**Kick-off: mini quadcopter with a spinning LED ring**

A gift-shop chain wants a palm-sized quadcopter for its own label. A lit ring spins about a horizontal axis around the aircraft, so that in a dim room it looks like a flying ball of light. We plan 100,000 a year. The chain reopens the price every year, so the landed design must leave us room to simplify assembly and change suppliers. Aim for 12 US dollars ex works, without the handset.

What it has to do:

- Fit a tray of 150 x 150 x 60 mm, ready to fly, with nothing to be taken off.
- Weigh no more than 60 g, as it will hit people and furniture.
- Fly for 0.09 h (5.4 minutes) on a charge, from 3.7 V at a mean of 14 W, lights and ring included.
- Turn the ring at 500 rpm or more, without limit, lit throughout.
- Stop the ring on command, level or upright, and hold it there. It must be level for landing.

What it has to survive:

- a landing on the ring's rim, which puts 0.1 N m about the ring's axis;
- a sideways bump into a wall, 30 N along that axis;
- a thumb pressing the power button with 20 N.

It is flown indoors over hard floors, and is never wetted.

It must work with the chain's existing 2.4 GHz handset and its USB charging lead, which ends in a keyed two-pole connector of 2 mm pitch for one lithium cell. The user must be able to disconnect the cell from outside, and take it out without tools.

The final line has no soldering or gluing stations. Processes and suppliers are open.

# The design

**What the limits add up to**

At 60 g each rotor must lift 15 g to hover. The 0.1 N m is about 2.6 times the weight of a 60 g aircraft acting at a 65 mm rim. Mean current is 14 / 3.7 = 3.8 A. The ring is the hard part: it spins without end, carries current, stops at two angles and takes the knocks.

**The ring goes outside the rotors, and parks to land**

A small ring round the body alone would strike the arms that carry the rotors. So the ring encloses everything: 128 mm across its seam, 130.2 mm over its clips.

To turn such a ring on the floor, the axle would have to stand over 65 mm high, and the tray allows 60 mm for the whole aircraft. I put the axle at 29 mm. The ring turns fully only in flight and must be level before the feet touch.

**Rotors that fit inside the ball**

The rotors stand on a 49 mm square. Propellers of 50 mm would overlap there, so I take 40.6 mm, which leaves 8.4 mm between neighbouring discs. The blade tips pass about 2.9 mm inside the ring's wall and 1.9 mm from its screw bosses.

Four such discs at 60 g need about 4 W of ideal hover power (0.147 N x 6.9 m/s x 4). Lights and ring motor take about 1.5 W, which leaves 12.5 W, so motors and blades together need 32% efficiency. Brushless motors would do better, but need four controllers and strain the price. I choose 7 x 20 mm brushed coreless motors with nylon propellers pressed straight onto their 1 mm shafts. I estimate 19 g of lift a rotor on a half-charged cell, from 0.9 mN m against a 3 mN m stall.

**Turning the ring**

A 7 x 14 mm coreless motor gives 18,000 rpm free and 0.45 mN m at stall. Gears of 9 to 36 and 10 to 48 teeth, module 0.4, reduce it by 4 x 4.8 = 19.2. At 80% efficiency the ring gets 6.9 mN m at stall. I estimate that air, brushes and friction need 1.7 mN m, so it runs at 937 x (1 - 1.7 / 6.9), about 700 rpm. I rate it at 650.

A self-locking worm would hold the ring, but is at best 50% efficient. That leaves about 570 rpm at 3.7 V and under 500 at 3.3 V, and every knock lands on its teeth.

**Stopping with a pawl**

I wanted to save the cost, mass and output of a servo or solenoid brake. So two pins stand on the output gear, 90 degrees apart. Running forward, they push a sprung pawl aside. In reverse, one pin meets the pawl's end and stops the ring level or upright. A hollow potentiometer on the gear's hub tells the processor which pin comes next.

At 0.1 N m the pin pushes with 17 N (0.1 / 0.0059 m). The 2.2 mm acetal pin sees about 18 MPa, and the pawl's 1.5 mm steel pivot about 200 MPa. The pawl holds one way only. The motor keeps the pin against it until the aircraft is down, and a knock the other way turns the ring and the motor. So a servo is needed after all, though only to lock a ring that the pawl has stopped.

**One axle for torque and current**

Wires would twist, and a second cell in the ring adds mass. So two 4 mm plated steel sleeves, one each side, carry plus and minus, and a bronze brush presses on each.

A core inside them carries the torque from gear to ring. It has to pass through the gear's hub, which itself passes through the potentiometer's 4 mm bore. A round nylon core of 2.2 mm would twist more than a radian at half the load. I use a flat of 301 spring steel, 1 mm thick and 2.2 mm wide, narrowing to 1.6 mm. The shorter side takes about 55 mN m, which gives 150 MPa in shear and some 5 degrees of twist. Acetal plugs and nylon caps keep it at least 0.6 mm from the sleeves.

Hub, plugs, sleeves and caps butt together. A side bump runs down this column into the left plug's flange, which a braced saddle in the chassis holds with 0.15 mm play each way. Two acetal collars carry the sleeves.

**Mouldings at this volume**

100,000 sets a year pay for injection moulds. Chassis, canopy, hoop, button and hatch are ABS with walls of about 0.9 to 1 mm. The parting runs at axle height, so chassis and canopy trap the collars and the front lamp between them. Only the chassis needs a slide, for the battery bay and plug window. Snap loops hold canopy and hoop without screws.

The hoop's four caps hold the motors down and tie the pods together. The ring halves are PP with 0.72 mm walls, light enough to spin and thin enough to glow. Gear frame, idler and pawl are nylon, and the output gear and motor pinion acetal. Core, brushes and ring contacts are stamped.

**Cell, board and leads**

The cell is a 350 mAh pouch of 20 x 28 x 9.5 mm in a bay under the floor, closed by a pinch-latch hatch. Its connector stands about 8 mm out of the rear, so it can be unplugged and charged with the cell in place.

The board lies above the gears, under the button, and carries the 2.4 GHz radio. Motor leads run in open channels in the arms, each under a small bridge. The leads of motors, brushes, lamp and potentiometer end in plugs. Only the ring motor's has four poles, so no other lead fits its driver.

**Assembly and service**

1. Screw the brushes into the chassis.
2. Build motor, gears, pawl, core and sleeves on the gear frame, then lower this unit in and screw it down.
3. Slide in the collars and press on the axle caps.
4. Add lamp, rotor motors, battery socket and board, and plug in the leads.
5. Set the button, then snap on canopy and hoop.
6. Close the two ring halves round strip and axle, and screw them.
7. Press on the propellers, then fit cell and hatch.

Every electrical part arrives with its leads on, so the line solders and glues nothing. Propellers pull off, and the rotor motors come out once hoop and canopy are unsnapped and the motor leads unplugged.

**Check against the brief**

The model that follows doesn't yet have the changes called for under "0.09 h" and "Hold", and can't be released without them.

- Tray: met, 130.2 x 130.2 x 49.5 mm with the ring level.
- Mass, 60 g: the budget is 49 g, but walls this thick may bring it to about 55 g, and the servo and a larger cell come on top. To be weighed.
- 0.09 h at 14 W and 3.7 V: to be tested. The cell holds 1.295 Wh, or 0.0925 h, which leaves almost no reserve: 97% would have to come out at 3.8 A. A larger cell, with its bay and mass, has to be worked out before release.
- 500 rpm, endless and lit: to be tested, as the drag is an estimate. On paper about 600 rpm is left at 3.3 V.
- Stop, level or upright: to be tested. The processor parks the ring at 200 rpm or less, where I estimate a shock close to the 0.1 N m. Hold: met in reverse by the pawl, missed forward, where a knock stronger than the motor turns the ring. A small servo must swing a second pawl in behind the parked pin, and out again before the ring spins; its room, mass, price and output on the board have to be worked out.
- 0.1 N m on the ring: to be tested. Stop pin (18 MPa, acetal yields near 60) and core (150 MPa, even quarter-hard 301 takes nearly 300 in shear) pass on paper. The pivot's 200 MPa is about all that annealed 304 bears, so it must be cold-drawn. The gear's web and slot have to be calculated; gear frame, axle caps and the ring's clamps need a drop test. A hand forcing the ring backward can exceed the load; which piece then gives is still to be found.
- 30 N along the axle: 24 MPa in the 0.1 mm sleeve wall. The saddle, the axle caps and the ring's clamps are to be tested.
- 20 N on the button: it ends in the switch and the board under it, which are to be tested.
- Handset and charging lead: to be tested, the lead for the shape of its key. Disconnecting the cell from outside, and taking it out without tools: met.
- No soldering or gluing on the line: met.
- 12 dollars: not costed. Brushed direct drive, the pawl, the snaps and the single slide serve it; the servo works against it.
- Room to simplify and to change suppliers: not shown. The eleven screws need a review, and the hollow potentiometer, switch and board plugs a second source.

The potentiometer wears: a million turns at 700 rpm are about 24 hours. If the chain wants more, a contactless sensor must replace it. The 1.9 mm blade gap leaves little room for a bent ring, whose deflection under the brief's loads needs a sum.

design.py (build123d, millimetres) builds the pieces and their assembly, and ends with product, the parts list, where each made piece names the folder of its shop programs. Part 1 of 2:

FILE: design.py
"""Palm-sized quadcopter whose LED ring spins about a horizontal axle. X runs along the axle; the lamp looks to -Y."""
import functools
import math

from build123d import *


# Axes
MOTOR_PITCH = 49
AXLE_Z = 29                     # also the seam between chassis and canopy
RING_TILT = 15.5
ROTOR_PHASES = (74, 76, 45, 15)
SIDES, CORNERS = (0, 90, 180, 270), (45, 135, 225, 315)
POD_R = MOTOR_PITCH / math.sqrt(2)

# Mouldings and fits
WALL, RIB, SHELL = 0.9, 1.1, 0.95
DRAFT = 0.8
SLOPE = math.tan(math.radians(DRAFT))
SHUT_ANGLE = 3                  # the lean of faces that a mould's halves meet along
SHUT = math.tan(math.radians(SHUT_ANGLE))
CORNER_R, ROOT_R = 0.6, 0.4     # inside corners between walls, and at the roots of ribs and bosses
PLAY, SNUG = 0.2, 0.1           # running fit and sliding fit
PRESS, TIGHT = 0.02, 0.08       # light press under a knurl or ribs, which give the grip; and the press on the core's edges
CRUSH, FINE_CRUSH, CRUSH_R = 0.2, 0.1, 0.3    # interference of crush ribs on cans and tubes and on shafts, and their radius
SCREW_D, SCREW_L, SCREW_HEAD_D = 1.4, 4, 2.7
PILOT_D, PILOT_DEPTH, SCREW_HOLE_D, BOSS_D = 1.1, 4.4, 1.6, 3

# Snap loops: width, window, root above the seam, height to which the legs stand free of the wall, reach below the seam, bar, thickness
CAP_LOOP = (5.6, 3.4, 3.2, 2, 3.8, 1.3, 0.95)
CANOPY_LOOP = (5, 2.7, 4.2, 2.9, 3.7, 1.4, 1.1)
RING_LOOP = (4.6, 2.4, 2.3, 0, 3.4, 1.4, 1)
BARB, LATCH_GAP = 0.4, 0.15

# Body
BODY_AF = 43
KNEE_Z = 20
FLOOR_Z, FLOOR_AF = 14, 32.6
FLOOR_TOP = FLOOR_Z + WALL
SHOULDER_H, CANOPY_H, ROOF_AF, SKIRT_T = 8, 14.5, 33.2, 1
CANOPY_LOOP_AT = (BODY_AF / 2, 6.8)
ARCH_D, ARCH_END, ARCH_BORE, ARCH_BLEND = 8, 24, 4.6, 0.8
LAMP_ARCH_D, LAMP_ARCH_END = 6, 23.2
LAMP_D, LAMP_FLANGE_D, LAMP_LEG_PITCH = 3, 3.8, 2.5    # T-1 lamp
LAMP_Y = -18.5                  # back of its flange
BUTTON_D, BUTTON_PROUD = 5.8, 0.3
BUTTON_FLANGE_D, BUTTON_POCKET_D, BUTTON_TRAVEL, BUTTON_PLAY = 7, 4.2, 0.2, 0.3

# Battery box
BOX_W, BOX_FRONT, BOX_REAR, BOX_Z = 25.6, -19.6, 17.4, 2
BOX_CORNER_R, BOX_EDGE_R = 4, 2.6
BAY_W, BAY_DRAFT, MOUTH_Y, MOUTH_LEAD = 23, 0.52, 17.1, 0.4
VENT_W, VENT_TOP, VENT_REACH = 3.6, 12.6, 3.6
FRONT_VENT_PITCH, SIDE_VENT_PITCH = 6.3, 7
UNDER_VENT, ROOF_VENT, ROOF_VENTS = (2.6, 22), (16, 7), ((0, -12.4), (1.8, 7.6))
CELL, CELL_Y, CELL_Z = (20, 28, 9.5), -3.9, 8.2
HATCH_T, FIN_X, FIN_NOSE, NOTCH_W = 1.05, 8.9, 1.5, 3.8
LATCH_X, LATCH_W, LATCH_DEPTH, LATCH_TAB, LATCH_SQUEEZE = 4, 7, 6.6, 6, 2.6
CATCH_W, CATCH_BAR, HATCH_BARB = 4, 1.3, 0.55
SOCKET, SOCKET_X, SOCKET_Y = (6.6, 7, 4), -5.1, 20.3    # keyed 2 mm battery connector, and the place of its mouth
PLUG, PLUG_GRIP, PLUG_PITCH = (5.4, 13, 2.8), 4, 2

# Pods, legs and arms
POD_D, POD_Z, POD_TOP = 10, 22, 37.5
POD_SLOTS, POD_SLOT_W, POD_SLOT_TOP = (-100, -60, -20, 20, 60, 100), 1.3, 33.3
LEG_D, FOOT_D = 6, 5.4
ARM_W, ARM_TOP, CHANNEL_W, CHANNEL_Z = 4.8, 28, 2.8, 21
BRIDGE_R, BRIDGE_L = 24, 2.2
GUSSET_Z, GUSSET_L = 10.5, 7

# Hoop and caps
HOOP_D, HOOP_T, HOOP_H = 81, 1, 3.1
CAP_D, CAP_H, CAP_HOLE_D = 10.2, 6.5, 4.4
CAP_VENTS, CAP_VENT_W, CAP_VENT_Z = 8, 1.3, 3.6
CAP_WEB_W, CAP_BLEND_R = 7.6, 0.6

# Coreless motors: can and length
MOTOR_D, ROTOR_MOTOR_L, RING_MOTOR_L = 7, 20, 14
SHAFT_D, ROTOR_SHAFT_L, RING_SHAFT_L = 1, 5, 3.4
MOTOR_TOP = POD_TOP + CAP_H - WALL - SNUG
MOTOR_Z = MOTOR_TOP - ROTOR_MOTOR_L

# Propellers
PROP_Z, PROP_HUB_D, PROP_HUB_H, PROP_VENT_D = 44.7, 3.8, 4.8, 0.6
PROP_PITCH, ROOT_ANGLE, CAMBER = 25, 34, 0.03
BLADE_Z, BLADE_LAND = 2.2, 0.18
BLADE_SECTIONS = ((0, 1.7, 0.9), (3.5, 2, 0.85), (7, 3.15, 0.76), (10.5, 3.85, 0.72), (14, 4, 0.7), (17.5, 3.3, 0.7), (21, 1.8, 0.62))    # radius, half chord, thickness
# From the leading edge to the trailing edge: place on the chord, and share of the thickness. It is as slender as nylon fills here
AEROFOIL = ((1, 0), (0.85, 0.55), (0.65, 0.9), (0.3, 1), (-0.3, 1), (-0.65, 0.82), (-1, 0))
BLADE_EDGE = ((1.2, 1.2), (3, 1.6), (6, 2.7), (10, 3.65), (14, 3.85), (17.5, 3.1), (19.6, 1.6))
PROP_R = 20.3

# Ring
RING_D, RING_RIM_D, RING_BORE, RING_H, RING_WALL = 128, 126, 121.6, 8.4, 0.72
CLAMP_X, CLAMP_W = 45.4, 13.4
CLAMP_SLOT_X, CLAMP_SLOT_PITCH, CLAMP_SLOT_Y = 55.5, 2.8, 4.6
NOSE_SLOTS = ((47.3, 4.4), (49.1, 3.4))
COMB_AT, COMB_SIDE, COMB_TURN, COMB_WALL, COMB_H = (52.6, 14.2), 4.2, -7, 0.8, 2.6
COMB_CELLS = ((-1, 0), (0, 0), (1, 0), (2, 0), (0, 1), (-1, 1))
RING_SCREW_R, RING_SCREW_ANGLES, RING_SCREW_GRIP = 59.3, (35, 145, 215, 325), 1.1
STRIP_D, STRIP_T, STRIP_W, LED_COUNT = 123.3, 0.25, 6.5, 16

# Axle
SLEEVE_D, SLEEVE_WALL, SLEEVE_X, SLEEVE_L = 4, 0.1, 11.8, 44
CORE_T, CORE_L, CORE_END_W = 1, 117, 1.6
CORE_SEAT_W, CORE_SEAT_L, CORE_LUG_W, CORE_LUG_L = 2.2, 30, 2.8, 2
SLOT_LEAD = 0.3                 # lead-in of the slots that take the core
FLANGE_D, FLANGE_T, SPIGOT_L, END_PLAY = 7, 1.6, 3, 0.15
GATE_GROOVE = (4.2, 1.6, 0.7)   # length, width and depth
KEY_W, KEY_H, KEY_L, CHEEK_T = 4, 6, 3.1, 1
SADDLE_T, SADDLE_TOP = 0.95, 29.8
CONTACT_X, CONTACT_W, CONTACT_PINCH, CONTACT_LIP, CONTACT_HOLE_D = 53.2, 2.8, 0.3, 1.3, 1.5
COLLAR_D, COLLAR_L, COLLAR_X = 5.9, 1.5, 22.3
COLLAR_TAB = (2.6, 1.6)         # width and length
BRUSH_X, BRUSH_Y, BRUSH_Z, BRUSH_T, BRUSH_W = 15, 1.6, 20, 0.15, 3.4
BRUSH_BEND_R, BRUSH_H, BRUSH_LIP, BRUSH_LIP_ANGLE, BRUSH_FOOT = 0.5, 10.2, 1.6, 35, 7.4
BRUSH_NOTCH, BRUSH_PRELOAD = (1.3, 1), 5    # the leaf is bent 5 degrees further than it sits

# Ring drive; places are (y, z) from the axle, but (x, y) for the frame's screws
MODULE, SHIFT, BACKLASH, PRESSURE_ANGLE = 0.4, 0.3, 0.08, 20
PINION_TEETH, WHEEL_TEETH, IDLER_TEETH, OUTPUT_TEETH = 9, 36, 10, 48
IDLER_ANGLE, MOTOR_ANGLE = -25, 100
GEAR_X, GEAR_W, GEAR_HUB_D, HUB_PROUD, JOURNAL_D, JOURNAL_L = -6, 2.5, 5.5, 0.3, 4.8, 2.9
WHEEL_W, PINION_W = 1.6, 2
FRAME_X, FRAME_T, FRAME_BOSS_L, JOURNAL_BOSS_L, CRADLE_L = 1, 1.1, 4, 2.1, 3.2
FRAME_SCREWS, FRAME_FOOT_Z, FRAME_FOOT_T = ((4.6, -6), (4.6, 15.2)), 19.6, 1.2
DOWEL_D, DOWEL_OFFSET, FRAME_FORK_Y = 1.4, 2.5, 0.5
PIN_D, PIVOT_BORE, PIN_HEAD_D, PIN_HEAD_H = 1.5, 1.65, 2.8, 0.6
STOP_PIN_D, STOP_PIN_R, STOP_PIN_L, STOP_ANGLE = 2.2, 6, 1.8, 262
PAWL_AT, PAWL_HUB_D, PAWL_TAIL, PAWL_T, PAWL_W, PAWL_SWING = (-11.5, -4), 3.3, 4, 1.6, 2.8, 15
PAWL_HEEL_R = 7.6               # from the axle to the lower end of the face that a stop pin meets
SPRING_D, SPRING_WIRE, SPRING_Y, SPRING_Z, SPRING_FREE, SPRING_PEG_L = 2.6, 0.2, -6.2, 16.3, 8.1, 1.4
SENSOR_D, SENSOR_T, SENSOR_X, SENSOR_TAIL_W, SENSOR_TAIL_Z = 14, 2.4, -8.8, 5, 18.5
SENSOR_BORE, SENSOR_FLAT, SENSOR_ROTOR_D, SENSOR_LUG_PITCH = 4, 1.5, 5.6, 2

# Flight board
BOARD_AF, BOARD_T, BOARD_Z = 33, 0.8, 39.3
POSTS = ((11.6, -9), (-11.6, -9), (-11.6, 9))
SWITCH = (3, 2.5, 1.2)          # Omron B3U
SWITCH_H = 1.6
HEADER_L, HEADER_H, HEADER_PITCH, MATED_H = 4.5, 1.4, 1.2, 1.6    # Molex Pico-EZmate 78171 and 78172
HEADER_R, HEADER_ASIDE, LEAD_BEND_R = 13.2, 3.1, 1.75
BATTERY_PADS, ANTENNA_PAD = ((-1, 14.6), (-3.6, 14.6)), (14.6, -3.6)
LEAD_D, BATTERY_LEAD_D = 0.55, 1.1

BOTTOM = (Align.CENTER, Align.CENTER, Align.MIN)
TOP = (Align.CENTER, Align.CENTER, Align.MAX)


def polar(radius, angle, centre=(0, 0)):
    return (centre[0] + radius * math.cos(math.radians(angle)), centre[1] + radius * math.sin(math.radians(angle)))


IDLER_AT = polar(MODULE * (OUTPUT_TEETH + IDLER_TEETH) / 2, IDLER_ANGLE)
RING_MOTOR_AT = polar(MODULE * (WHEEL_TEETH + PINION_TEETH) / 2, MOTOR_ANGLE, IDLER_AT)
HUB_L = FRAME_X - PLAY - GEAR_X
IDLER_L = HUB_L - HUB_PROUD
PIN_X = GEAR_X - PLAY
PIN_L = FRAME_X + FRAME_BOSS_L - PIN_X
PAWL_X = GEAR_X + GEAR_W + 0.4
SPRING_X = PAWL_X + PAWL_W / 2
PAWL_UNDER = PAWL_AT[1] - 2.2
PAWL_FACE = STOP_ANGLE - math.degrees(math.asin(STOP_PIN_D / 2 / STOP_PIN_R))
PAWL_HEEL = polar(PAWL_HEEL_R, PAWL_FACE)
SPRING_L = AXLE_Z + PAWL_UNDER - SPRING_Z
HUB_END = SLEEVE_X - FLANGE_T
KEY_X = SLEEVE_X + SLEEVE_L
BOARD_TOP = BOARD_Z + BOARD_T
BRUSH_LEAF = BRUSH_Y + (SLEEVE_D + BRUSH_T) / 2
CONTACT_JAW = (SLEEVE_D + BRUSH_T) / 2 - CONTACT_PINCH
CONTACT_H = RING_H / 2 - RING_WALL + 0.6
QUADRANTS = ((1, 1), (-1, 1), (-1, -1), (1, -1))
# The board's sockets: the edge that each faces, its offset along that edge, and its poles
HEADERS = {
    **{f"rotor {k + 1}": (CORNERS[k], sx * sy * HEADER_ASIDE, 2) for k, (sx, sy) in enumerate(QUADRANTS)},
    "ring motor": (0, HEADER_ASIDE, 4),    # wired on its two middle poles; no other lead fits the H-bridge
    "brushes": (180, -HEADER_ASIDE, 2),
    "lamp": (270, 0, 2),
    "sensor": (180, HEADER_ASIDE, 3),
}
SOCKET_Z = FLOOR_TOP + SOCKET[2] / 2
BAY_Z = (BOX_Z + WALL + FLOOR_Z) / 2


# ---------------------------------------------------------------- shared features

def octagons(*levels):
    """A faceted body through (z, size across flats) levels."""
    with BuildPart() as body:
        with BuildSketch(Plane.XZ):
            Polygon(*[(side * flats / 2, z) for side in (1, -1) for z, flats in levels[::side]], align=None)
        slab = extrude(amount=BODY_AF, both=True)
        for turn in (45, 90, 135):
            add(slab.rotate(Axis.Z, turn), mode=Mode.INTERSECT)
    return body.part


def block(x0, x1, y0, y1, z0, z1, lean=SLOPE):
    """A rib or pad with draft: it has the given outline at z1, and grows toward z0."""
    high, grow = abs(z1 - z0), abs(z1 - z0) * lean
    long, wide = abs(x1 - x0) + 2 * grow, abs(y1 - y0) + 2 * grow
    with BuildPart() as body:
        with Locations(Pos((x0 + x1) / 2, (y0 + y1) / 2, z0) * Rot(math.copysign(90, z1 - z0), 0, 0)):
            Wedge(long, high, wide, grow, grow, long - grow, wide - grow, align=(Align.CENTER, Align.MIN, Align.CENTER))
    return body.part


def post(d, z0, z1, lean=SLOPE):
    """A round boss or pin with draft: diameter d at z1, growing toward z0."""
    with BuildPart() as body:
        with BuildSketch(Plane.XZ):
            Polygon((0, z0), (d / 2 + abs(z1 - z0) * lean, z0), (d / 2, z1), (0, z1), align=None)
        revolve(axis=Axis.Z)
    return body.part


def upright(edges, least=4):
    """Those of the edges that rise by more than least."""
    return edges.filter_by(lambda edge: edge.bounding_box().size.Z > least)


def mouth(d, z, way=1, size=0.25):
    """The lead-in chamfer of a hole whose face at z looks up (1) or down (-1)."""
    return post(d - 0.1, z, z - way * (size + 0.05), 1)


def arch_slot(width, z0, z1, x0, x1):
    """A slot that is open at z0 and ends in a half round at z1, from x0 to x1."""
    way = math.copysign(1, z1 - z0)
    spring_z, wide = z1 - way * width / 2, width / 2 + abs(z1 - z0) * SLOPE
    with BuildPart() as slot:
        with BuildSketch(Plane.YZ.offset(x0)):
            with BuildLine():
                Polyline((-width / 2, spring_z), (-wide, z0), (wide, z0), (width / 2, spring_z))
                ThreePointArc((width / 2, spring_z), (0, z1), (-width / 2, spring_z))
            make_face()
        extrude(amount=x1 - x0)
    return slot.part


def loop_window(loop, face, way=1):
    """The opening between the legs of a snap loop, outside the wall at x = face."""
    width, window, root, free, reach, bar, thick = loop
    with BuildPart() as opening:
        with BuildSketch(Plane.YZ.offset(face - way * 1.5)):
            Polygon((-window / 2, bar - reach), (window / 2, bar - reach), (window / 2 + 0.1, root + 1), (-window / 2 - 0.1, root + 1), align=None)
        extrude(amount=way * 3.5)
    return opening.part


def stand_off(loop, z=None):
    """How far a snap loop's inner face stands off its wall at z, or at the top of its bar. It leans out toward the bar."""
    width, window, root, free, reach, bar, thick = loop
    return (free - (bar - reach if z is None else z)) * SHUT - free * SLOPE


@functools.cache
def snap_loop(loop, face, back, way=1, curved=True):
    """A U-shaped latch that hangs below the seam z = 0, on a wall at x = face. Its bar has the lead-in."""
    width, window, root, free, reach, bar, thick = loop
    off, lead = stand_off(loop), bar - reach - 0.4
    inner = ((-back, free), (stand_off(loop, free), free), (stand_off(loop, lead), lead), (off + BARB + 0.03, -reach))
    side = (*inner, (off + thick - reach * SLOPE, -reach), (off + thick, 0), (thick - 0.03, root - 1), (0.2, root), (-back, root))
    with BuildPart() as latch:
        with BuildSketch(Plane.XZ):
            Polygon(*[(face + way * out, z) for out, z in side], align=None)
        if curved:
            revolve(axis=Axis.Z)
        else:
            extrude(amount=width, both=True)
        with BuildSketch(Plane.YZ.offset(face - 2.5)) as outline:
            Polygon((width / 2 - 0.05, -reach), (width / 2, 0), (width / 2 - 0.05, root), (0.05 - width / 2, root), (-width / 2, 0), (0.05 - width / 2, -reach), align=None)
            fillet(outline.vertices().sort_by(Axis.Y)[:2], 1.1)
        extrude(amount=5, mode=Mode.INTERSECT)
        add(loop_window(loop, face, way), mode=Mode.SUBTRACT)
    return latch.part


def loop_relief(loop, face, inner):
    """The notch in the wall behind a loop's leg, from y = inner outward. With it, an ABS loop is strained about 2% as it snaps."""
    width, window, root, free, reach, bar, thick = loop
    return block(face - 3, face + 1, inner, width / 2 + 0.15, -1, free, SHUT)


def barb(loop, face, back, way=1):
    """The catch for a snap loop: it reaches from the seam z = 0 down to the loop's bar."""
    width, window, root, free, reach, bar, thick = loop
    return block(face - way * back, face + way * (stand_off(loop) + BARB), PLAY - window / 2, window / 2 - PLAY, 0, bar - reach + LATCH_GAP)


def gear_outline(teeth, shift):
    """Involute spur teeth, with one tooth centred on +X."""
    alpha, pitch = math.radians(PRESSURE_ANGLE), MODULE * teeth / 2
    base, tip, root = pitch * math.cos(alpha), pitch + MODULE * (0.95 + shift), pitch - MODULE * (1.25 - shift)
    thick = MODULE * (math.pi / 2 + 2 * shift * math.tan(alpha)) - BACKLASH / 2
    involute = lambda a: math.tan(a) - a
    half = lambda r: math.degrees(thick / 2 / pitch + involute(alpha) - involute(math.acos(min(base / r, 1))))
    with BuildSketch() as tooth:
        with BuildLine():
            flanks = [ThreePointArc(*[polar(r, side * half(r)) for r in (root, (max(root, base) + tip) / 2 - 0.1, tip)]) for side in (1, -1)]
            Line(flanks[0] @ 1, flanks[1] @ 1)
            Polyline(flanks[0] @ 0, (root - MODULE, 0), flanks[1] @ 0)
        make_face()
    with BuildSketch() as outline:
        Circle(root)
        with PolarLocations(0, teeth):
            add(tooth.sketch)
    return outline.sketch


def meshed(turn, teeth, toward, other_teeth):
    """The turn of a gear that lies in direction toward from a gear with the given turn."""
    return toward + 180 + 180 / other_teeth - (turn - toward) * teeth / other_teeth


def crush_ribs(d, z0, z1, count=3, turn=0, way=1):
    """Ribs with their crests on the diameter d, in a bore (1) or on a spigot (-1). They are pointed at z0 and z1.
    They yield where a plain fit would burst its wall or come out loose."""
    lead = math.copysign(0.5, z1 - z0)
    with BuildPart() as rib:
        with BuildSketch(Plane.XZ):
            Polygon((0, z0), (0.08, z0), (CRUSH_R, z0 + lead), (CRUSH_R, z1 - lead), (0.08, z1), (0, z1), align=None)
        revolve(axis=Axis.Z)
    with BuildPart() as ribs:
        with PolarLocations(d / 2 + way * CRUSH_R, count, turn):
            add(rib.part)
    return ribs.part


def ribbed_bore(d, crush, z0, z1):
    """A seat with three crush ribs, which a shaft of diameter d enters at z1."""
    way = math.copysign(1, z1 - z0)
    with BuildPart() as bore:
        add([post(d + SNUG, z0, z1, 0), mouth(d + SNUG, z1, way, 0.15)])
        add(crush_ribs(d - crush, z0 - way, z1 - way * 0.25), mode=Mode.SUBTRACT)
    return bore.part


def core_slot(width, thick, z0, z1):
    """The slot for the flat core shaft, which enters at z1."""
    way = math.copysign(1, z1 - z0)
    with BuildPart() as slot:
        for z, grow in ((z0, 0), (z1 - way * SLOT_LEAD, 0), (z1, SLOT_LEAD)):
            with BuildSketch(Plane.XY.offset(z)):
                Rectangle(width + grow, thick + grow)
        loft(ruled=True)
    return slot.part


def flatted(d, flat):
    """A round section with one flat."""
    with BuildSketch() as section:
        Circle(d / 2)
        with Locations((0, flat)):
            Rectangle(d, d, align=(Align.CENTER, Align.MIN), mode=Mode.SUBTRACT)
    return section.sketch


def arches(side):
    """Half bosses round the axle and the lamp, above (1) or below (-1) the seam z = 0."""
    inside = BODY_AF / 2 - SHELL + 0.2
    with BuildPart() as bosses:
        for plane, d, end in ((Plane.YZ, ARCH_D, ARCH_END), (-Plane.YZ, ARCH_D, ARCH_END), (Plane.XZ, LAMP_ARCH_D, LAMP_ARCH_END)):
            with BuildSketch(plane.offset(inside)):
                Circle(d / 2)
            extrude(amount=end - inside)
        fillet([e for e in bosses.edges().filter_by(GeomType.CIRCLE) if e.arc_center.length > BODY_AF / 2], 0.4)
        with Locations(Rot(0, 90, 0), Rot(0, -90, 0)):
            add(arch_blend(ARCH_D))
        with Locations(Rot(90, 0, 0)):
            add(arch_blend(LAMP_ARCH_D))
        split(bisect_by=Plane.XY, keep=Keep.TOP if side > 0 else Keep.BOTTOM)
    return bosses.part


def arch_blend(d):
    """The hollow round that joins a boss to its wall."""
    r, wall = d / 2 - 0.03, BODY_AF / 2 - 0.1
    with BuildPart() as blend:
        with BuildSketch(Plane.XZ):
            with BuildLine():
                Polyline((r, wall + ARCH_BLEND), (0, wall + ARCH_BLEND), (0, wall), (r + ARCH_BLEND, wall))
                RadiusArc((r + ARCH_BLEND, wall), (r, wall + ARCH_BLEND), ARCH_BLEND)
            make_face()
        revolve(axis=Axis.Z)
    return blend.part


def arch_bores(side):
    """Seats of the two collars and the lamp, on the seam z = 0. A collar slides into the chassis (-1) up to a shoulder, and a lip of the canopy (1) traps it."""
    with BuildPart() as bores:
        for turn in (0, 180):
            with Locations(Rot(0, 0, turn) * Pos(COLLAR_X, 0, 0) * Rot(0, 90, 0)):
                Cylinder(ARCH_BORE / 2, 5)
                Cylinder((COLLAR_D + SNUG) / 2, COLLAR_L + PLAY)
                Cylinder((COLLAR_D + SNUG) / 2, ARCH_END - COLLAR_X + 0.5, align=BOTTOM if side < 0 else TOP)
        with BuildSketch(Plane.XZ.offset(BODY_AF / 2 - SHELL - 0.2)):
            Circle((LAMP_D + SNUG) / 2)
        extrude(amount=2)
        with BuildSketch(Plane.XZ.offset(BODY_AF / 2 + 0.4)):
            Circle(LAMP_ARCH_D / 2 - 0.8)
        extrude(amount=2)
    return bores.part


# ---------------------------------------------------------------- chassis

def tub_room():
    """The hollow of the chassis, from its floor up past the seam."""
    inside, lean = BODY_AF - 2 * SHELL, 2 * SLOPE
    with BuildPart() as well:
        with BuildSketch(Plane.XY.offset(KNEE_Z + 1)) as plan:
            with Locations((0, (BOX_FRONT + BOX_REAR) / 2)):
                Rectangle(BOX_W - 2 * SHELL, BOX_REAR - BOX_FRONT - 2 * SHELL)
            fillet(plan.vertices().group_by(Axis.Y)[0], BOX_CORNER_R - SHELL)
        extrude(amount=FLOOR_TOP - KNEE_Z - 1, taper=DRAFT)
        fillet(upright(well.edges()).group_by(Axis.Y, tol_digits=1)[-1], CORNER_R + 0.2)
        fillet(well.edges().group_by(Axis.Z)[0], CORNER_R)
    with BuildPart() as room:
        add(octagons((FLOOR_TOP, FLOOR_AF - 0.6), (KNEE_Z + 0.4, inside - lean * (AXLE_Z - KNEE_Z - 0.4)), (AXLE_Z + 1, inside + lean)))
        fillet(room.edges() - room.edges().group_by(Axis.Z)[-1], 2 * CORNER_R)
        add(well.part)
    return room.part


def battery_bay(out=5.0):
    """The room for the cell: it opens to the rear, and widens that way. Its mouth is faced and chamfered, and a rib on each side guides the cell."""
    front, lean = BOX_FRONT + SHELL + 0.25, math.tan(math.radians(BAY_DRAFT))
    with BuildPart() as rib:
        for y, crest, high in ((front - 1, CELL[0] / 2 + SNUG, WALL + 0.4), (SIDE_VENT_PITCH - VENT_W / 2, CELL[0] / 2 + 0.35, WALL), (SIDE_VENT_PITCH + VENT_W / 2, BAY_W / 2, WALL - 0.1)):
            with BuildSketch(Plane.XZ.offset(-y)):
                with Locations((crest, CELL_Z)):
                    Rectangle(3, high, align=(Align.MIN, Align.CENTER))
        loft(ruled=True)
        mirror(about=Plane.YZ)
    with BuildPart() as bay:
        for y, side, under, over in ((front, 2.1, 1, 0.5), (front + 0.1, 1.7, 0.65, 0.2), (front + 0.4, 1, 0.2, 0.03), (front + 2.2, 0, 0, 0), (MOUTH_Y - 0.6, 0, 0, 0),
                                     (MOUTH_Y, -MOUTH_LEAD, -MOUTH_LEAD / 2, 0)):
            grow = (y - MOUTH_Y) * lean
            with BuildSketch(Plane.XZ.offset(-y)) as section:
                with Locations((0, FLOOR_Z + grow - over)):
                    Rectangle(BAY_W + 2 * (grow - side), FLOOR_Z - BOX_Z - WALL + 2 * grow - under - over, align=(Align.CENTER, Align.MAX))
                fillet(section.vertices().group_by(Axis.Y)[0], BOX_EDGE_R - WALL)
                fillet(section.vertices().group_by(Axis.Y)[-1], CORNER_R)
        loft(ruled=True)
        add(rib.part, mode=Mode.SUBTRACT)
        with BuildSketch(Plane.YZ):
            Polygon((MOUTH_Y, BOX_Z - 1), (MOUTH_Y + out, BOX_Z - 1), (MOUTH_Y + out, FLOOR_Z + out * lean), (MOUTH_Y, FLOOR_Z), align=None)
        extrude(amount=BOX_W / 2 + 1, both=True)
    return bay.part


def box_vents():
    with BuildPart() as vents:
        with Locations(*[Pos(k * FRONT_VENT_PITCH, 0) * Rot(0, 0, -90) for k in (-1, 0, 1)]):
            add(arch_slot(VENT_W, BOX_Z - 1, VENT_TOP, -BOX_FRONT - VENT_REACH, 1 - BOX_FRONT))
        with Locations(*[Pos(0, (k - 1.5) * SIDE_VENT_PITCH) * Rot(0, 0, turn) for k in range(4) for turn in (0, 180)]):
            add(arch_slot(VENT_W, BOX_Z - 1, VENT_TOP, BOX_W / 2 - VENT_REACH, BOX_W / 2 + 1))
        # Under and over the cell
        with BuildSketch(Plane.XY.offset(BOX_Z - 1)):
            with Locations((0, CELL_Y + 2)):
                with GridLocations(FRONT_VENT_PITCH - 1, 0, 3, 1):
                    SlotOverall(*UNDER_VENT[::-1], rotation=90)
        extrude(amount=WALL + 1.5)
        with BuildSketch(Plane.XY.offset(FLOOR_Z - 0.5)):
            with Locations(*ROOF_VENTS):
                RectangleRounded(*ROOF_VENT, 2)
        extrude(amount=WALL + 0.6)
    return vents.part


def arm_wedge(width, z0, x0, x1):
    """What lies between two drafted faces along an arm, from z0 up past the pod."""
    top = POD_TOP + 1
    wide = width / 2 + (top - z0) * SLOPE
    with BuildPart() as wedge:
        with BuildSketch(Plane.YZ.offset(x0)):
            Polygon((-width / 2, z0), (width / 2, z0), (wide, top), (-wide, top), align=None)
        extrude(amount=x1 - x0)
    return wedge.part


def pod_room():
    """Motor seat and the hollow of the leg. The seat widens behind the slots; three ribs guide the can and grip it at the bottom, and the cap centres its top."""
    seat, leg = MOTOR_D / 2 + 0.03, LEG_D / 2 - WALL
    wide = seat + (POD_SLOT_TOP - MOTOR_Z) * SHUT
    with BuildPart() as rib:
        with BuildSketch(Plane.XZ):
            Polygon((seat + 0.02, MOTOR_Z), (POD_D, MOTOR_Z), (POD_D, POD_TOP - 0.5), (wide + 0.1, POD_TOP - 0.5), (seat + 0.14, POD_TOP - 2), align=None)
        extrude(amount=RIB, both=True)
        add(block(0, POD_D, -CRUSH_R, CRUSH_R, MOTOR_Z, POD_TOP, SLOPE * 0.7), mode=Mode.INTERSECT)
    with BuildPart() as room:
        with BuildSketch(Plane.XZ) as bore:
            Polygon((0, 1.1), (FOOT_D / 2 - WALL, 1.1), (leg, MOTOR_Z), (seat, MOTOR_Z), (wide, POD_SLOT_TOP), (wide + 0.04, POD_TOP), (0, POD_TOP), align=None)
            fillet(bore.vertices().group_by(Axis.Y)[0].sort_by(Axis.X)[-1], CORNER_R + 0.2)
        revolve(axis=Axis.Z)
        with PolarLocations(0, 3):
            add(rib.part, mode=Mode.SUBTRACT)
        add(crush_ribs(MOTOR_D - CRUSH, MOTOR_Z - 1, MOTOR_Z + 3), mode=Mode.SUBTRACT)
    return room.part


def bridge_window():
    """The opening under the bridge that holds the motor's leads in the arm."""
    half, under = CHANNEL_W / 2 + 0.08, (KNEE_Z - 1, ARM_TOP - WALL)
    return block(BRIDGE_R - BRIDGE_L / 2, BRIDGE_R + BRIDGE_L / 2, -ARM_W, ARM_W, *under, SHUT) & block(0, POD_R, -half, half, *under)


def arm_side():
    """An arm seen from the side: it rises to its pod in a curve."""
    pod_face, root = POD_R - POD_D / 2, BODY_AF / 2 - 0.6
    rise = (pod_face - (POD_TOP - ARM_TOP - 4) * SHUT, ARM_TOP + 4)
    with BuildSketch(Plane.XZ) as side:
        with BuildLine():
            Polyline(rise, (pod_face, POD_TOP), (POD_R - 1, POD_TOP), (POD_R - 1, KNEE_Z), (root, KNEE_Z), (root, ARM_TOP), (pod_face - 4.3, ARM_TOP))
            RadiusArc((pod_face - 4.3, ARM_TOP), rise, -4.4)
        make_face()
    return side.sketch


def lead_channel(x0):
    """The channel of an arm, from x0 out to the middle of the pod."""
    with BuildPart() as channel:
        add(arm_wedge(CHANNEL_W, CHANNEL_Z, x0, POD_R))
        fillet(channel.edges().filter_by(Axis.X).group_by(Axis.Z)[0], CORNER_R)
    return channel.part


def corner():
    """One arm with its pod and leg, along +X."""
    with BuildPart() as arm:
        extrude(arm_side(), amount=ARM_W, both=True)
        add(arm_wedge(ARM_W, KNEE_Z, 0, POD_R), mode=Mode.INTERSECT)
        # Root in the tub's wall
        add(block(BODY_AF / 2 - 0.5, BODY_AF / 2 - (AXLE_Z - KNEE_Z) * SLOPE, -ARM_W / 2 - 0.8, ARM_W / 2 + 0.8, ARM_TOP, KNEE_Z))
        fillet(upright(arm.edges(Select.NEW)).group_by(Axis.X, tol_digits=1)[-1], CORNER_R)
        # Pod and leg
        with BuildSketch(Plane.XZ) as turned:
            with Locations((POD_R, 0)):
                Polygon((0, 0), (FOOT_D / 2, 0), (LEG_D / 2, POD_Z), (POD_D / 2 - 0.27, POD_Z), (POD_D / 2, POD_TOP), (0, POD_TOP), align=None)
            fillet(turned.vertices().group_by(Axis.Y)[0].sort_by(Axis.X)[-1], 1.5)
            fillet(turned.vertices().group_by(Axis.Y)[-2].sort_by(Axis.X)[0], CORNER_R)
        revolve(axis=Axis((POD_R, 0, 0), (0, 0, 1)))
        fillet(upright(arm.edges(Select.NEW)), CORNER_R)
        # Gusset
        with BuildSketch(Plane.XZ.offset(-ARM_W)):
            with Locations((POD_R, 0)):
                Polygon((-FOOT_D / 2, GUSSET_Z), (0, GUSSET_Z), (0, KNEE_Z), (-GUSSET_L, KNEE_Z), align=None)
        web = extrude(amount=2 * ARM_W, mode=Mode.PRIVATE)
        add(web & block(0, POD_R - FOOT_D / 2 + 0.4, -WALL / 2, WALL / 2, KNEE_Z, GUSSET_Z, 1.1 * SLOPE))
        fillet(upright(arm.edges(Select.NEW)), ROOT_R)
        with Locations(*[Pos(POD_R, 0, POD_TOP) * Rot(0, 0, turn) for turn in (90, -90)]):
            add(barb(CAP_LOOP, CAP_D / 2 + 0.1, 1.15) & post(CAP_D + 2 * (stand_off(CAP_LOOP) + BARB) - 0.1, 0, -CAP_H / 2))
        with Locations((POD_R, 0)):
            add(pod_room(), mode=Mode.SUBTRACT)
        with Locations(*[Pos(POD_R, 0) * Rot(0, 0, turn) for turn in POD_SLOTS]):
            add(arch_slot(POD_SLOT_W, POD_Z - 1, POD_SLOT_TOP, MOTOR_D / 2 - 0.25, POD_D), mode=Mode.SUBTRACT)
        # Channel for the leads, and its bridge
        add(lead_channel(0), mode=Mode.SUBTRACT)
        with Locations((BRIDGE_R, 0, ARM_TOP)):
            Box(BRIDGE_L, ARM_W - WALL, WALL, align=TOP)
        add(bridge_window(), mode=Mode.SUBTRACT)
    return arm.part


def socket_pocket():
    """The battery socket drops in from above. The walls before and behind it take the plug's pull and push."""
    half, back, top = (SOCKET[0] + SNUG) / 2, SOCKET_Y - SOCKET[1] - SNUG, KNEE_Z + 0.6
    with BuildPart() as pocket:
        add(block(SOCKET_X - half, SOCKET_X + half, back, SOCKET_Y + 0.02, top, FLOOR_TOP, SLOPE * 0.7))
        with Locations((SOCKET_X, SOCKET_Y - 1.2), (SOCKET_X, back + 1.2)):
            add(crush_ribs(SOCKET[0] - FINE_CRUSH, FLOOR_TOP - 1, FLOOR_TOP + 1.9, 2), mode=Mode.SUBTRACT)
    return pocket.part


def plug_window(out=2.0):
    """The way of the battery plug through the rear wall, with its lead-in."""
    with BuildPart() as window:
        for y, grow in ((SOCKET_Y - 0.3, PLAY), (SOCKET_Y + 0.6, PLAY + 0.05), (SOCKET_Y + 1.1, 1), (SOCKET_Y + out, 1.1)):
            with BuildSketch(Plane.XZ.offset(-y)):
                with Locations((SOCKET_X, SOCKET_Z)):
                    Rectangle(PLUG[0] + grow, PLUG[2] + grow)
        loft(ruled=True)
    return window.part


def latch_window():
    """The opening in the bay's floor that takes the hatch's barb."""
    edge, half = MOUTH_Y - CATCH_BAR, CATCH_W / 2 + PLAY
    return block(LATCH_X - half, LATCH_X + half, edge - 2.2, edge, BOX_Z - 1, BOX_Z + WALL + 0.3)


def screw_boss(z0, z1, d=BOSS_D):
    """A boss that stands on z0, with the pilot for a tapping screw at z1."""
    way = math.copysign(1, z1 - z0)
    with BuildPart() as boss:
        add(post(d, z0, z1))
        add([post(PILOT_D, z1, z1 - way * PILOT_DEPTH), mouth(PILOT_D + 0.1, z1, way, 0.15)], mode=Mode.SUBTRACT)
    return boss.part


def footed(fitting):
    """A rib or boss on the chassis floor, with its root rounded."""
    box = fitting.bounding_box()
    with BuildPart() as foot:
        add(fitting)
        with Locations((box.center().X, box.center().Y, FLOOR_TOP - 0.02)):
            Box(box.size.X + 2.2 * ROOT_R, box.size.Y + 2.2 * ROOT_R, 0.3, align=TOP)
        fillet(foot.edges(Select.NEW).group_by(Axis.Z)[-1], ROOT_R)
    return foot.part


def thrust_saddle(root):
    """A braced box round the left sleeve plug's flange. It locates the axle both ways, and takes knocks along it."""
    inner, outer, side, lean = END_PLAY - HUB_END, -SLEEVE_X - END_PLAY, FLANGE_D / 2 + 0.3, SLOPE * 0.7
    left, right, wide, brow = outer - SADDLE_T, inner + SADDLE_T, side + SADDLE_T, SADDLE_TOP - 0.6
    tail, pocket_top = SENSOR_TAIL_W / 2 + SNUG, SENSOR_TAIL_Z + 3.6
    with BuildPart() as saddle:
        add(block(left, right, -wide, wide, root, SADDLE_TOP, lean))
        # Braces to the tub's wall and through the brush's boss
        with BuildSketch(Plane.XZ):
            Polygon((outer, root), (outer, AXLE_Z - 1), (left, AXLE_Z - 1), (-BODY_AF / 2, KNEE_Z), (-BODY_AF / 2, root), align=None)
        brace = extrude(amount=wide + 1, mode=Mode.PRIVATE)
        add(brace & block(-BODY_AF, outer, -wide, -side, root, SADDLE_TOP, lean))
        fillet(upright(saddle.edges()).filter_by(lambda edge: edge.distance_to((left, -side, KNEE_Z)) < 0.2), ROOT_R)
        add(block(0.8 - BRUSH_X, left + 0.3, BRUSH_Y - WALL, BRUSH_Y + WALL, root, BRUSH_Z - 0.3))
        # Cheeks for the sensor's tail, with a funnel
        add(block(right - 0.3, SENSOR_X + SENSOR_T - 0.2, -tail - RIB - 0.1, tail + RIB + 0.1, root, pocket_top))
        with BuildSketch(Plane.YZ.offset(right + 0.01)):
            Polygon((tail - 0.06, root), (tail, pocket_top - 1), (tail + 0.7, pocket_top), (0, pocket_top), (0, root), align=None)
            mirror(about=Plane.YZ)
        funnel = extrude(amount=SENSOR_T + 1, mode=Mode.PRIVATE)
        add(funnel - block(left, right, -wide, wide, root, SADDLE_TOP, lean), mode=Mode.SUBTRACT)
        # Slot for the flange, and notches for hub and sleeve
        slot = block(outer - 0.04, inner + 0.04, -side, side, FLOOR_TOP, SADDLE_TOP, -lean)
        add(slot.fillet(ROOT_R, slot.edges() - slot.edges().group_by(Axis.Z)[-1]), mode=Mode.SUBTRACT)
        add(block(outer - 0.04, inner + 0.04, -side, side, SADDLE_TOP, brow, 0.6), mode=Mode.SUBTRACT)
        add(arch_slot(ARCH_BORE, SADDLE_TOP + 1, AXLE_Z - ARCH_BORE / 2, left - 1, right + 1), mode=Mode.SUBTRACT)
    return saddle.part


def floor_fittings():
    """Posts, bosses and ribs that stand on the chassis floor."""
    root, flange = FLOOR_TOP - 0.3, AXLE_Z - LAMP_FLANGE_D / 2 - 0.1
    tub = octagons((root, FLOOR_AF), (KNEE_Z + 0.2, BODY_AF - SHELL), (BOARD_Z + 1, BODY_AF - SHELL))
    with BuildPart() as fittings:
        add(footed(thrust_saddle(root)) & tub)
        # Rib under the lamp, with a notch for its flange and a ledge under its legs
        with BuildSketch(Plane.YZ):
            wall, back, seat = WALL / 2 - BODY_AF / 2, LAMP_Y + 0.05, AXLE_Z - LAMP_D / 2 - 0.15
            Polygon((BOX_FRONT + WALL / 2, root), (back + 0.7, root), (back + 0.5, flange), (back - 1.1, flange), (back - 1.1, seat), (wall, seat),
                    (wall, KNEE_Z + 0.4), (BOX_FRONT + WALL / 2, KNEE_Z - 1.4), align=None)
        lamp_rib = extrude(amount=WALL, both=True, mode=Mode.PRIVATE)
        ledge = LAMP_LEG_PITCH / 2 + 0.4
        add(block(-ledge, ledge, back + 0.03, back + RIB, root, AXLE_Z - 0.26))
        add(lamp_rib & block(-RIB / 2, RIB / 2, -BODY_AF, 0, root, AXLE_Z))
        fillet(upright(fittings.edges(Select.NEW)), ROOT_R)
        # Seat of the battery socket
        half = SOCKET[0] / 2 + RIB
        add(footed(block(SOCKET_X - half, SOCKET_X + half, SOCKET_Y - SOCKET[1] - RIB - SNUG, BOX_REAR - WALL, root, FLOOR_TOP + 1.8)))
        # Fork and dowel that locate the gear frame
        edge, (x, y) = FRAME_FOOT_Z - 0.4, FRAME_SCREWS[1]
        add(footed(block(FRAME_X - SNUG - RIB, FRAME_X + FRAME_T + SNUG + RIB, FRAME_FORK_Y - RIB / 2, FRAME_FORK_Y + RIB / 2, root, edge + 1.8)))
        add(block(FRAME_X - SNUG, FRAME_X + FRAME_T + SNUG, FRAME_FORK_Y - RIB, FRAME_FORK_Y + RIB, edge + 2, edge), mode=Mode.SUBTRACT)
        add(block(FRAME_X - SNUG, FRAME_X + FRAME_T + SNUG, FRAME_FORK_Y - RIB, FRAME_FORK_Y + RIB, edge + 2, edge + 1, 0.6), mode=Mode.SUBTRACT)
        add(block(x + 1, x + DOWEL_OFFSET, y - RIB / 2, y + RIB / 2, root, FRAME_FOOT_Z - 0.3))
        with Locations((x + DOWEL_OFFSET, y)):
            add([post(DOWEL_D, root, FRAME_FOOT_Z + 0.8), post(DOWEL_D - 0.6, FRAME_FOOT_Z + 0.8, FRAME_FOOT_Z + 1.8, 0.3)])
        # Posts for the board, bosses for the gear frame and the brushes
        board_post = footed(screw_boss(root, BOARD_Z, BOSS_D - 0.2))
        add([(Pos(at) * board_post) & tub for at in POSTS])
        with Locations(*FRAME_SCREWS):
            add(footed(screw_boss(root, FRAME_FOOT_Z)))
        heel = BRUSH_FOOT - BRUSH_LEAF - BRUSH_NOTCH[1] + PLAY
        key = block(-RIB / 2, RIB / 2, 1, heel + RIB + 0.1, root, BRUSH_Z + 0.8) - block(-RIB, RIB, 0, heel, BRUSH_Z + 1, BRUSH_Z)
        with Locations((BRUSH_X, BRUSH_Y), (-BRUSH_X, BRUSH_Y)):
            add([screw_boss(root, BRUSH_Z), key])
        # Post behind the ring motor, which keeps it in its cradle
        x, (y, z) = FRAME_X + FRAME_T + RING_MOTOR_L + PLAY, RING_MOTOR_AT
        add(block(x, x + RIB, y - 1, y + 1, root, AXLE_Z + z - 1.7) & tub)
    return fittings.part


@functools.cache
def make_chassis():
    with BuildPart() as chassis:
        # Battery box and tub
        with BuildSketch(Plane.XY.offset(KNEE_Z)) as plan:
            with Locations((0, (BOX_FRONT + BOX_REAR) / 2)):
                Rectangle(BOX_W, BOX_REAR - BOX_FRONT)
            fillet(plan.vertices().group_by(Axis.Y)[0], BOX_CORNER_R)
        extrude(amount=BOX_Z - KNEE_Z, taper=DRAFT)
        fillet(chassis.edges().group_by(Axis.Z)[0].sort_by(Axis.Y)[:-1], BOX_EDGE_R)
        add(octagons((FLOOR_Z, FLOOR_AF), (KNEE_Z, BODY_AF - 2 * SLOPE * (AXLE_Z - KNEE_Z)), (AXLE_Z, BODY_AF)))
        fillet(chassis.edges(Select.NEW).group_by(Axis.Z)[0], CORNER_R)
        # Housing of the battery socket
        half = SOCKET[0] / 2 + RIB
        add(octagons((FLOOR_Z, BODY_AF - 2 * SLOPE * (AXLE_Z - FLOOR_Z)), (AXLE_Z, BODY_AF)) & block(SOCKET_X - half, SOCKET_X + half, BOX_REAR - 2, BODY_AF, KNEE_Z + 1, FLOOR_Z))
        with Locations((0, 0, AXLE_Z)):
            add(arches(-1))
        with Locations(*[Rot(0, 0, turn) * Pos(0, CANOPY_LOOP_AT[1], AXLE_Z) for turn in SIDES]):
            add(barb(CANOPY_LOOP, CANOPY_LOOP_AT[0], 0.5))
        add([tub_room(), battery_bay(), Pos(0, 0, AXLE_Z) * arch_bores(-1)], mode=Mode.SUBTRACT)
        with PolarLocations(0, 4, CORNERS[0]):
            add(lead_channel(BODY_AF / 2 - 2), mode=Mode.SUBTRACT)
        add(floor_fittings())
        add([box_vents(), socket_pocket(), plug_window(), latch_window()], mode=Mode.SUBTRACT)
        # Arms, pods and legs
        with PolarLocations(0, 4, CORNERS[0]):
            add(corner())
    return chassis.part


def latch_width(end, lean):
    """What lies between the two sides of the hatch's latch, which narrow from the plate to z = end."""
    half = LATCH_W / 2 - abs(end) * lean
    return block(LATCH_X - half, LATCH_X + half, -BAY_W, BAY_W, 0, end, lean)


def make_hatch():
    """Closes the battery bay; its Z points into the bay, its Y up. Two chamfered fins guide it and keep the cell forward.
    A hairpin spring latches in the floor: a pinch on its two tabs lifts the barb at 1% strain, and is the grip to pull by. The upper tab is the stop."""
    lean, bay = math.tan(math.radians(BAY_DRAFT + 0.03)), FLOOR_Z - BAY_Z - SNUG
    deep, catch, tip = MOUTH_Y - CELL_Y - CELL[1] / 2 - PLAY, CATCH_BAR + LATCH_GAP, -LATCH_TAB
    bend = LATCH_DEPTH - HATCH_T
    spread = (bend - tip) * lean
    lower, upper = HATCH_T - bay, HATCH_T + LATCH_SQUEEZE - bay
    top = upper + HATCH_T
    with BuildPart() as hatch:
        with BuildSketch() as plate:
            with Locations((0, bay)):
                Rectangle(BOX_W - 0.6, bay + BAY_Z - BOX_Z, align=(Align.CENTER, Align.MAX))
            fillet(plate.vertices().group_by(Axis.Y)[0], BOX_EDGE_R)
            with Locations((LATCH_X, upper)):
                Rectangle(LATCH_W + 0.8, 2 * bay, align=(Align.CENTER, Align.MAX), mode=Mode.SUBTRACT)
            with Locations((SOCKET_X, bay)):    # way of the cell's leads
                RectangleRounded(NOTCH_W, 2 * bay - 0.8, 0.8, mode=Mode.SUBTRACT)
        extrude(amount=-HATCH_T)
        # Fins, each with a wing to the side wall
        with BuildSketch(Plane.YZ):
            Polygon((0, 0), (bay, 0), (bay - (deep - FIN_NOSE) * lean, deep - FIN_NOSE), (bay - FIN_NOSE, deep), (0, deep), align=None)
            mirror(about=Plane.YZ)
        fins = extrude(amount=BAY_W, both=True, mode=Mode.PRIVATE)
        with BuildSketch(Plane.XZ):
            wide = BAY_W / 2 - SNUG
            Polygon((FIN_X, 0), (wide, 0), (wide - (deep - FIN_NOSE) * lean, deep - FIN_NOSE), (wide - FIN_NOSE, deep), (FIN_X, deep), align=None)
            mirror(about=Plane.YZ)
        wings = extrude(amount=HATCH_T, both=True, mode=Mode.PRIVATE)
        add([fins & block(x - HATCH_T / 2, x + HATCH_T / 2, -BAY_W, BAY_W, 0, deep, lean) for x in (FIN_X, -FIN_X)])
        add(wings & block(-BAY_W, BAY_W, -HATCH_T / 2, HATCH_T / 2, 0, deep, lean))
        # Hairpin and its barb
        with BuildSketch(Plane.YZ) as hairpin:
            Polygon((-bay + (catch - tip) * lean, tip), (-bay, catch), (-bay + 0.05, LATCH_DEPTH), (top - 0.07, LATCH_DEPTH), (top, 0), (top - 0.06, tip),
                    (upper, tip), (upper - spread, bend), (lower + spread / 2, bend), (lower - spread / 2, tip), align=None)
            fillet(hairpin.vertices().group_by(Axis.Y)[-1], HATCH_T + 0.5)
            fillet([v for v in hairpin.vertices() if abs(v.Y - bend) < 0.01], 0.5)
        spring = extrude(amount=BAY_W, both=True, mode=Mode.PRIVATE)
        add([spring & latch_width(tip, lean), spring & latch_width(LATCH_DEPTH, SHUT)])
        with BuildSketch(Plane.YZ.offset(LATCH_X)):
            Polygon((0.3 - bay, catch), (-bay - HATCH_BARB, catch), (-bay - HATCH_BARB, catch + 0.3), (0.3 - bay, catch + 2.3), align=None)
        extrude(amount=CATCH_W / 2, both=True)
        with BuildSketch(Plane.YZ):    # gusset behind the upper tab
            Polygon((top - 0.3, -0.5), (top + 3, -0.5), (top - 0.3, tip + 1), align=None)
        gusset = extrude(amount=BAY_W, both=True, mode=Mode.PRIVATE)
        add(gusset & block(LATCH_X - HATCH_T / 2, LATCH_X + HATCH_T / 2, -BAY_W, BAY_W, 0, tip, lean))
    return hatch.part


# ---------------------------------------------------------------- canopy, button, hoop

def canopy_room():
    """Roof and facets are thinner than the skirt, and let the board's lamps shine through."""
    lean = (BODY_AF - ROOF_AF) / 2 / (CANOPY_H - SHOULDER_H)
    inside, roof = BODY_AF - 2 * SKIRT_T, ROOF_AF - WALL
    shoulder = inside - 2 * SLOPE * SHOULDER_H
    with BuildPart() as room:
        add(octagons((-1, inside + 2 * SLOPE), (CANOPY_H - WALL - (shoulder - roof) / 2 / lean, shoulder), (CANOPY_H - WALL, roof)))
        fillet(room.edges() - room.edges().group_by(Axis.Z)[0], 2 * CORNER_R)
    return room.part


def canopy_relief():
    return loop_relief(CANOPY_LOOP, CANOPY_LOOP_AT[0], -CANOPY_LOOP[0] / 2 - 0.15)

def make_canopy():
    """Its origin is the middle of the seam. A loop on each of four sides centres it and holds it down."""
    with BuildPart() as canopy:
        add(octagons((0, BODY_AF), (SHOULDER_H, BODY_AF - 2 * SLOPE * SHOULDER_H), (CANOPY_H, ROOF_AF)))
        add(arches(1))
        with Locations(*[Rot(0, 0, turn) * Pos(0, CANOPY_LOOP_AT[1]) for turn in SIDES]):
            add(canopy_relief(), mode=Mode.SUBTRACT)
            add(snap_loop(CANOPY_LOOP, CANOPY_LOOP_AT[0], 0.4, curved=False))
        add(canopy_room(), mode=Mode.SUBTRACT)
        add(arch_bores(1), mode=Mode.SUBTRACT)
        with Locations((0, 0, CANOPY_H)):
            Cylinder(BUTTON_D / 2 + PLAY, 2 * WALL, align=TOP, mode=Mode.SUBTRACT)
    return canopy.part


def make_button():
    """Its origin is the face that lies on the switch. Its flange has play under the roof, so that no tolerance holds the switch down."""
    roof = AXLE_Z + CANOPY_H - BOARD_TOP - SWITCH_H
    flange = roof - WALL - BUTTON_PLAY
    with BuildPart() as button:
        add(post(BUTTON_FLANGE_D, flange - WALL, flange))
        add(post(BUTTON_D, flange, roof + BUTTON_PROUD, 0.02))
        fillet(button.edges().sort_by(Axis.Z)[-1], 0.3)
        add(post(BUTTON_POCKET_D, flange - WALL, 0), mode=Mode.SUBTRACT)
    return button.part


def cap_room():
    with BuildPart() as room:
        with BuildSketch(Plane.XZ):
            seat, widen = (MOTOR_D + SNUG) / 2, (CAP_H - WALL - 0.5) * SHUT
            Polygon((0, 0), (seat + widen + 0.25, 0), (seat + widen, 0.5), (seat, CAP_H - WALL), (CAP_HOLE_D / 2, CAP_H - WALL), (CAP_HOLE_D / 2, CAP_H), (0, CAP_H), align=None)
        revolve(axis=Axis.Z)
    return room.part


def cap_reliefs():
    """A notch behind each leg of a cap's two loops; the wall between the legs stays."""
    with BuildPart() as notches:
        add(loop_relief(CAP_LOOP, CAP_D / 2, CAP_LOOP[1] / 2 - 0.15))
        mirror(about=Plane.XZ)
        mirror(about=Plane.YZ)
    return Rot(0, 0, 90) * notches.part


def make_hoop():
    """The hoop with its four motor caps. Its origin is the middle of its underside."""
    with BuildPart() as cap:
        add(post(CAP_D - 2 * SLOPE * CAP_H, 0, CAP_H))
        fillet(cap.edges().sort_by(Axis.Z)[-1], 0.6)
        add(cap_reliefs(), mode=Mode.SUBTRACT)
        with PolarLocations(0, 2, 90):
            add(snap_loop(CAP_LOOP, CAP_D / 2, 0.4))
        # Web that blends the cap into the hoop
        with BuildSketch():
            with Locations((CAP_D / 2 - 1.9, 0)):
                Rectangle(3, CAP_WEB_W, align=(Align.MIN, Align.CENTER))
            with Locations((-POD_R, 0)):
                Circle((HOOP_D - HOOP_T) / 2, mode=Mode.INTERSECT)
            with Locations((CAP_D / 2 - 1.1, 0)):
                with GridLocations(0, CAP_WEB_W + CAP_BLEND_R, 1, 2):
                    Circle(CAP_BLEND_R, mode=Mode.SUBTRACT)
        extrude(amount=HOOP_H - 0.25)
        add(cap_room(), mode=Mode.SUBTRACT)
        with PolarLocations(0, CAP_VENTS, 180 / CAP_VENTS):
            add(arch_slot(CAP_VENT_W, CAP_H + 1, CAP_VENT_Z, MOTOR_D / 2 - 0.2, CAP_D), mode=Mode.SUBTRACT)
    with BuildPart() as hoop:
        with BuildSketch(Plane.XZ) as band:
            outer, lean = HOOP_D / 2, HOOP_H * SLOPE
            Polygon((outer - HOOP_T, 0), (outer, 0), (outer - lean, HOOP_H), (outer - HOOP_T + lean, HOOP_H), align=None)
            fillet(band.vertices().group_by(Axis.Y)[-1], 0.25)
        revolve(axis=Axis.Z)
        with PolarLocations(POD_R, 4, CORNERS[0]):
            add(cap.part)
    return hoop.part


# ---------------------------------------------------------------- propellers

def blade_sheet(hand, parting=False):
    """The twisted, cambered aerofoil, a little wider than the blade; or, as a mould's parting, all that lies under its middle surface. hand: 1 turns anticlockwise from above."""
    with BuildPart() as sheet:
        for r, half, thick in BLADE_SECTIONS:
            rise = hand / math.hypot(2 * math.pi * r / PROP_PITCH, 0.9 / math.tan(math.radians(ROOT_ANGLE)) * math.exp(-r / 9))
            half += parting
            stations = [(hand * half * at, BLADE_LAND + (thick - BLADE_LAND) * share) for at, share in AEROFOIL]
            middle = lambda y: BLADE_Z + rise * y - CAMBER * y ** 2
            with BuildSketch(Plane.YZ.offset(r)):
                with BuildLine():
                    low = Spline(*[(y, middle(y) - (6 if parting else t / 2)) for y, t in stations])
                    high = Spline(*[(y, middle(y) + (0 if parting else t / 2)) for y, t in stations])
                    Line(low @ 0, high @ 0)
                    Line(low @ 1, high @ 1)
                make_face()
        loft()
    return sheet.part


def blade_plan():
    with BuildSketch() as plan:
        with BuildLine():
            edge = Spline(*BLADE_EDGE, (PROP_R, 0), *[(x, -y) for x, y in BLADE_EDGE[::-1]])
            Line(edge @ 1, edge @ 0)
        make_face()
    return plan.sketch


def propeller(hand):
    with BuildPart() as blade:
        add(blade_sheet(hand))
        extrude(blade_plan(), amount=10, both=True, mode=Mode.INTERSECT)
        with BuildSketch(Plane.XZ):    # root rib
            Polygon((1, BLADE_Z), (5.4, BLADE_Z), (5.2, BLADE_Z + 0.65), (1, BLADE_Z + 1.7), align=None)
        extrude(amount=0.3, both=True)
    with BuildPart() as prop:
        Cylinder(PROP_HUB_D / 2, PROP_HUB_H, align=BOTTOM)
        fillet(prop.edges().sort_by(Axis.Z)[-1], 0.25)
        with PolarLocations(0, 3):
            add(blade.part)
        # The shaft's end stops on the floor of its seat, which keeps the hub clear of the motor
        add(ribbed_bore(SHAFT_D, FINE_CRUSH, MOTOR_TOP + ROTOR_SHAFT_L - PROP_Z, 0), mode=Mode.SUBTRACT)
        add([post(PROP_VENT_D, 0.5, PROP_HUB_H, 0), mouth(PROP_VENT_D, PROP_HUB_H)], mode=Mode.SUBTRACT)
    return prop.part


def make_propeller_ccw():
    return propeller(1)


def make_propeller_cw():
    return propeller(-1)


# ---------------------------------------------------------------- ring

def clamp_body(wall=0.0):
    """The axle clamp at +X, or with a wall its hollow."""
    with BuildPart() as body:
        with BuildSketch(Plane.YZ.offset(CLAMP_X + RING_H / 2)):
            SlotOverall(CLAMP_W - 2 * wall, RING_H - 2 * wall)
        extrude(amount=RING_D / 2 - CLAMP_X)
        with Locations(Pos(CLAMP_X + RING_H / 2, 0) * Rot(90, 0, 0)):
            Cylinder(RING_H / 2 - wall, CLAMP_W - RING_H)
        for side in (1, -1):
            with Locations(Pos(CLAMP_X + RING_H / 2, side * (CLAMP_W - RING_H) / 2) * Rot(0, 0, 90 if side > 0 else 180)):
                Sphere(RING_H / 2 - wall, arc_size3=90, align=None)
        Cylinder(RING_BORE / 2 + RING_WALL / 2, 2 * RING_H, mode=Mode.INTERSECT)
    return body.part


def clamp_bores():
    """The sleeve's seat, and the way of its lead into the rim."""
    with BuildPart() as bores:
        with BuildSketch(Plane.YZ.offset(CLAMP_X - 1)):
            Circle(SLEEVE_D / 2 + 0.02)
        extrude(amount=KEY_X - CLAMP_X + 1.5)
        with BuildSketch(Plane.YZ.offset(RING_BORE / 2 - 1)):
            with Locations((CLAMP_SLOT_Y, 0), (-CLAMP_SLOT_Y, 0)):
                Circle(0.6)
        extrude(amount=1.8)
    return bores.part


def honeycomb():
    pitch = COMB_SIDE * math.sqrt(3)
    cells = [polar(across * pitch, COMB_TURN + 30, polar(along * pitch, COMB_TURN + 90, COMB_AT)) for along, across in COMB_CELLS]
    with BuildSketch() as comb:
        with Locations(*cells):
            RegularPolygon((pitch + COMB_WALL) / 2, 6, major_radius=False, rotation=COMB_TURN)
            RegularPolygon((pitch - COMB_WALL) / 2, 6, major_radius=False, rotation=COMB_TURN, mode=Mode.SUBTRACT)
        Circle(RING_BORE / 2 + RING_WALL / 2, mode=Mode.INTERSECT)
    with BuildPart() as bracket:
        extrude(comb.sketch, amount=COMB_H / 2, dir=(0, 0, 1))
        add(clamp_body(RING_WALL / 2), mode=Mode.SUBTRACT)
        mirror(about=Plane.XZ)
    return bracket.part


@functools.cache
def ring_shell():
    """What both halves of the ring share: the rim with its channel, two clamps and the honeycomb, above the seam z = 0."""
    high, bore = RING_H / 2, RING_BORE / 2
    roof = high - RING_WALL / 2
    with BuildPart() as clamp:
        add(clamp_body())
        add(clamp_body(RING_WALL), mode=Mode.SUBTRACT)
        split(bisect_by=Plane.XY)
        # Saddles for the sleeve, with the contact between them, and the pocket that grips the axle cap's key
        cheek, near, far = KEY_W / 2 + 0.03, KEY_X - END_PLAY, KEY_X + KEY_L + END_PLAY
        for x in (CONTACT_X - CONTACT_W / 2 - 0.3 - RING_WALL, near - RING_WALL, far):
            add(block(x, x + RING_WALL, -cheek - RING_WALL, cheek + RING_WALL, roof, 0))
        for side in (1, -1):
            add(block(near - 0.3, bore + 0.2, side * (cheek + 0.01), side * (cheek + CHEEK_T), roof, 0))
        # Slots
        with BuildSketch(Plane.XY.offset(high)):
            with Locations((CLAMP_SLOT_X, 0)):
                with GridLocations(CLAMP_SLOT_PITCH, 2 * CLAMP_SLOT_Y, 3, 2):
                    SlotOverall(2.4, 1.2, rotation=90)
            for x, length in NOSE_SLOTS:
                with Locations((x, 0)):
                    SlotOverall(length, 1, rotation=90)
        extrude(amount=-high, mode=Mode.SUBTRACT)
        add(honeycomb())
    with BuildPart() as shell:
        with BuildSketch(Plane.XZ) as rim:
            outer, top, lean = RING_D / 2, RING_RIM_D / 2, (RING_D - RING_RIM_D) / RING_H
            Polygon((bore, 0), (outer, 0), (top, high), (bore + 0.1, high), align=None)
            fillet(rim.vertices().group_by(Axis.Y)[-1].sort_by(Axis.X)[-1], 0.4)
            inside, deep = outer - RING_WALL * math.hypot(1, lean), high - RING_WALL
            Polygon((bore + RING_WALL, 0), (inside, 0), (inside - lean * deep, deep), (bore + RING_WALL + 0.08, deep), align=None, mode=Mode.SUBTRACT)
        revolve(axis=Axis.Z)
        with PolarLocations(0, 2):
            add(clamp.part)
            add(clamp_bores(), mode=Mode.SUBTRACT)
    return shell.part


RING_CLIPS = [(turn, RING_D / 2, 1) for turn in SIDES] + [(turn, RING_BORE / 2, -1) for turn in (90, 270)]


def ring_boss(d, *holes):
    """A screw boss, tied to the inside of the rim at +X."""
    with BuildPart() as boss:
        add(block(RING_SCREW_R, RING_BORE / 2 + 0.3, -d / 2 + 0.15, d / 2 - 0.15, 0, RING_H / 2))
        with Locations((RING_SCREW_R, 0)):
            add(post(d, 0, RING_H / 2))
            add(holes, mode=Mode.SUBTRACT)
        Cylinder(RING_BORE / 2 + RING_WALL - 0.1, RING_H, align=BOTTOM, mode=Mode.INTERSECT)
    return boss.part
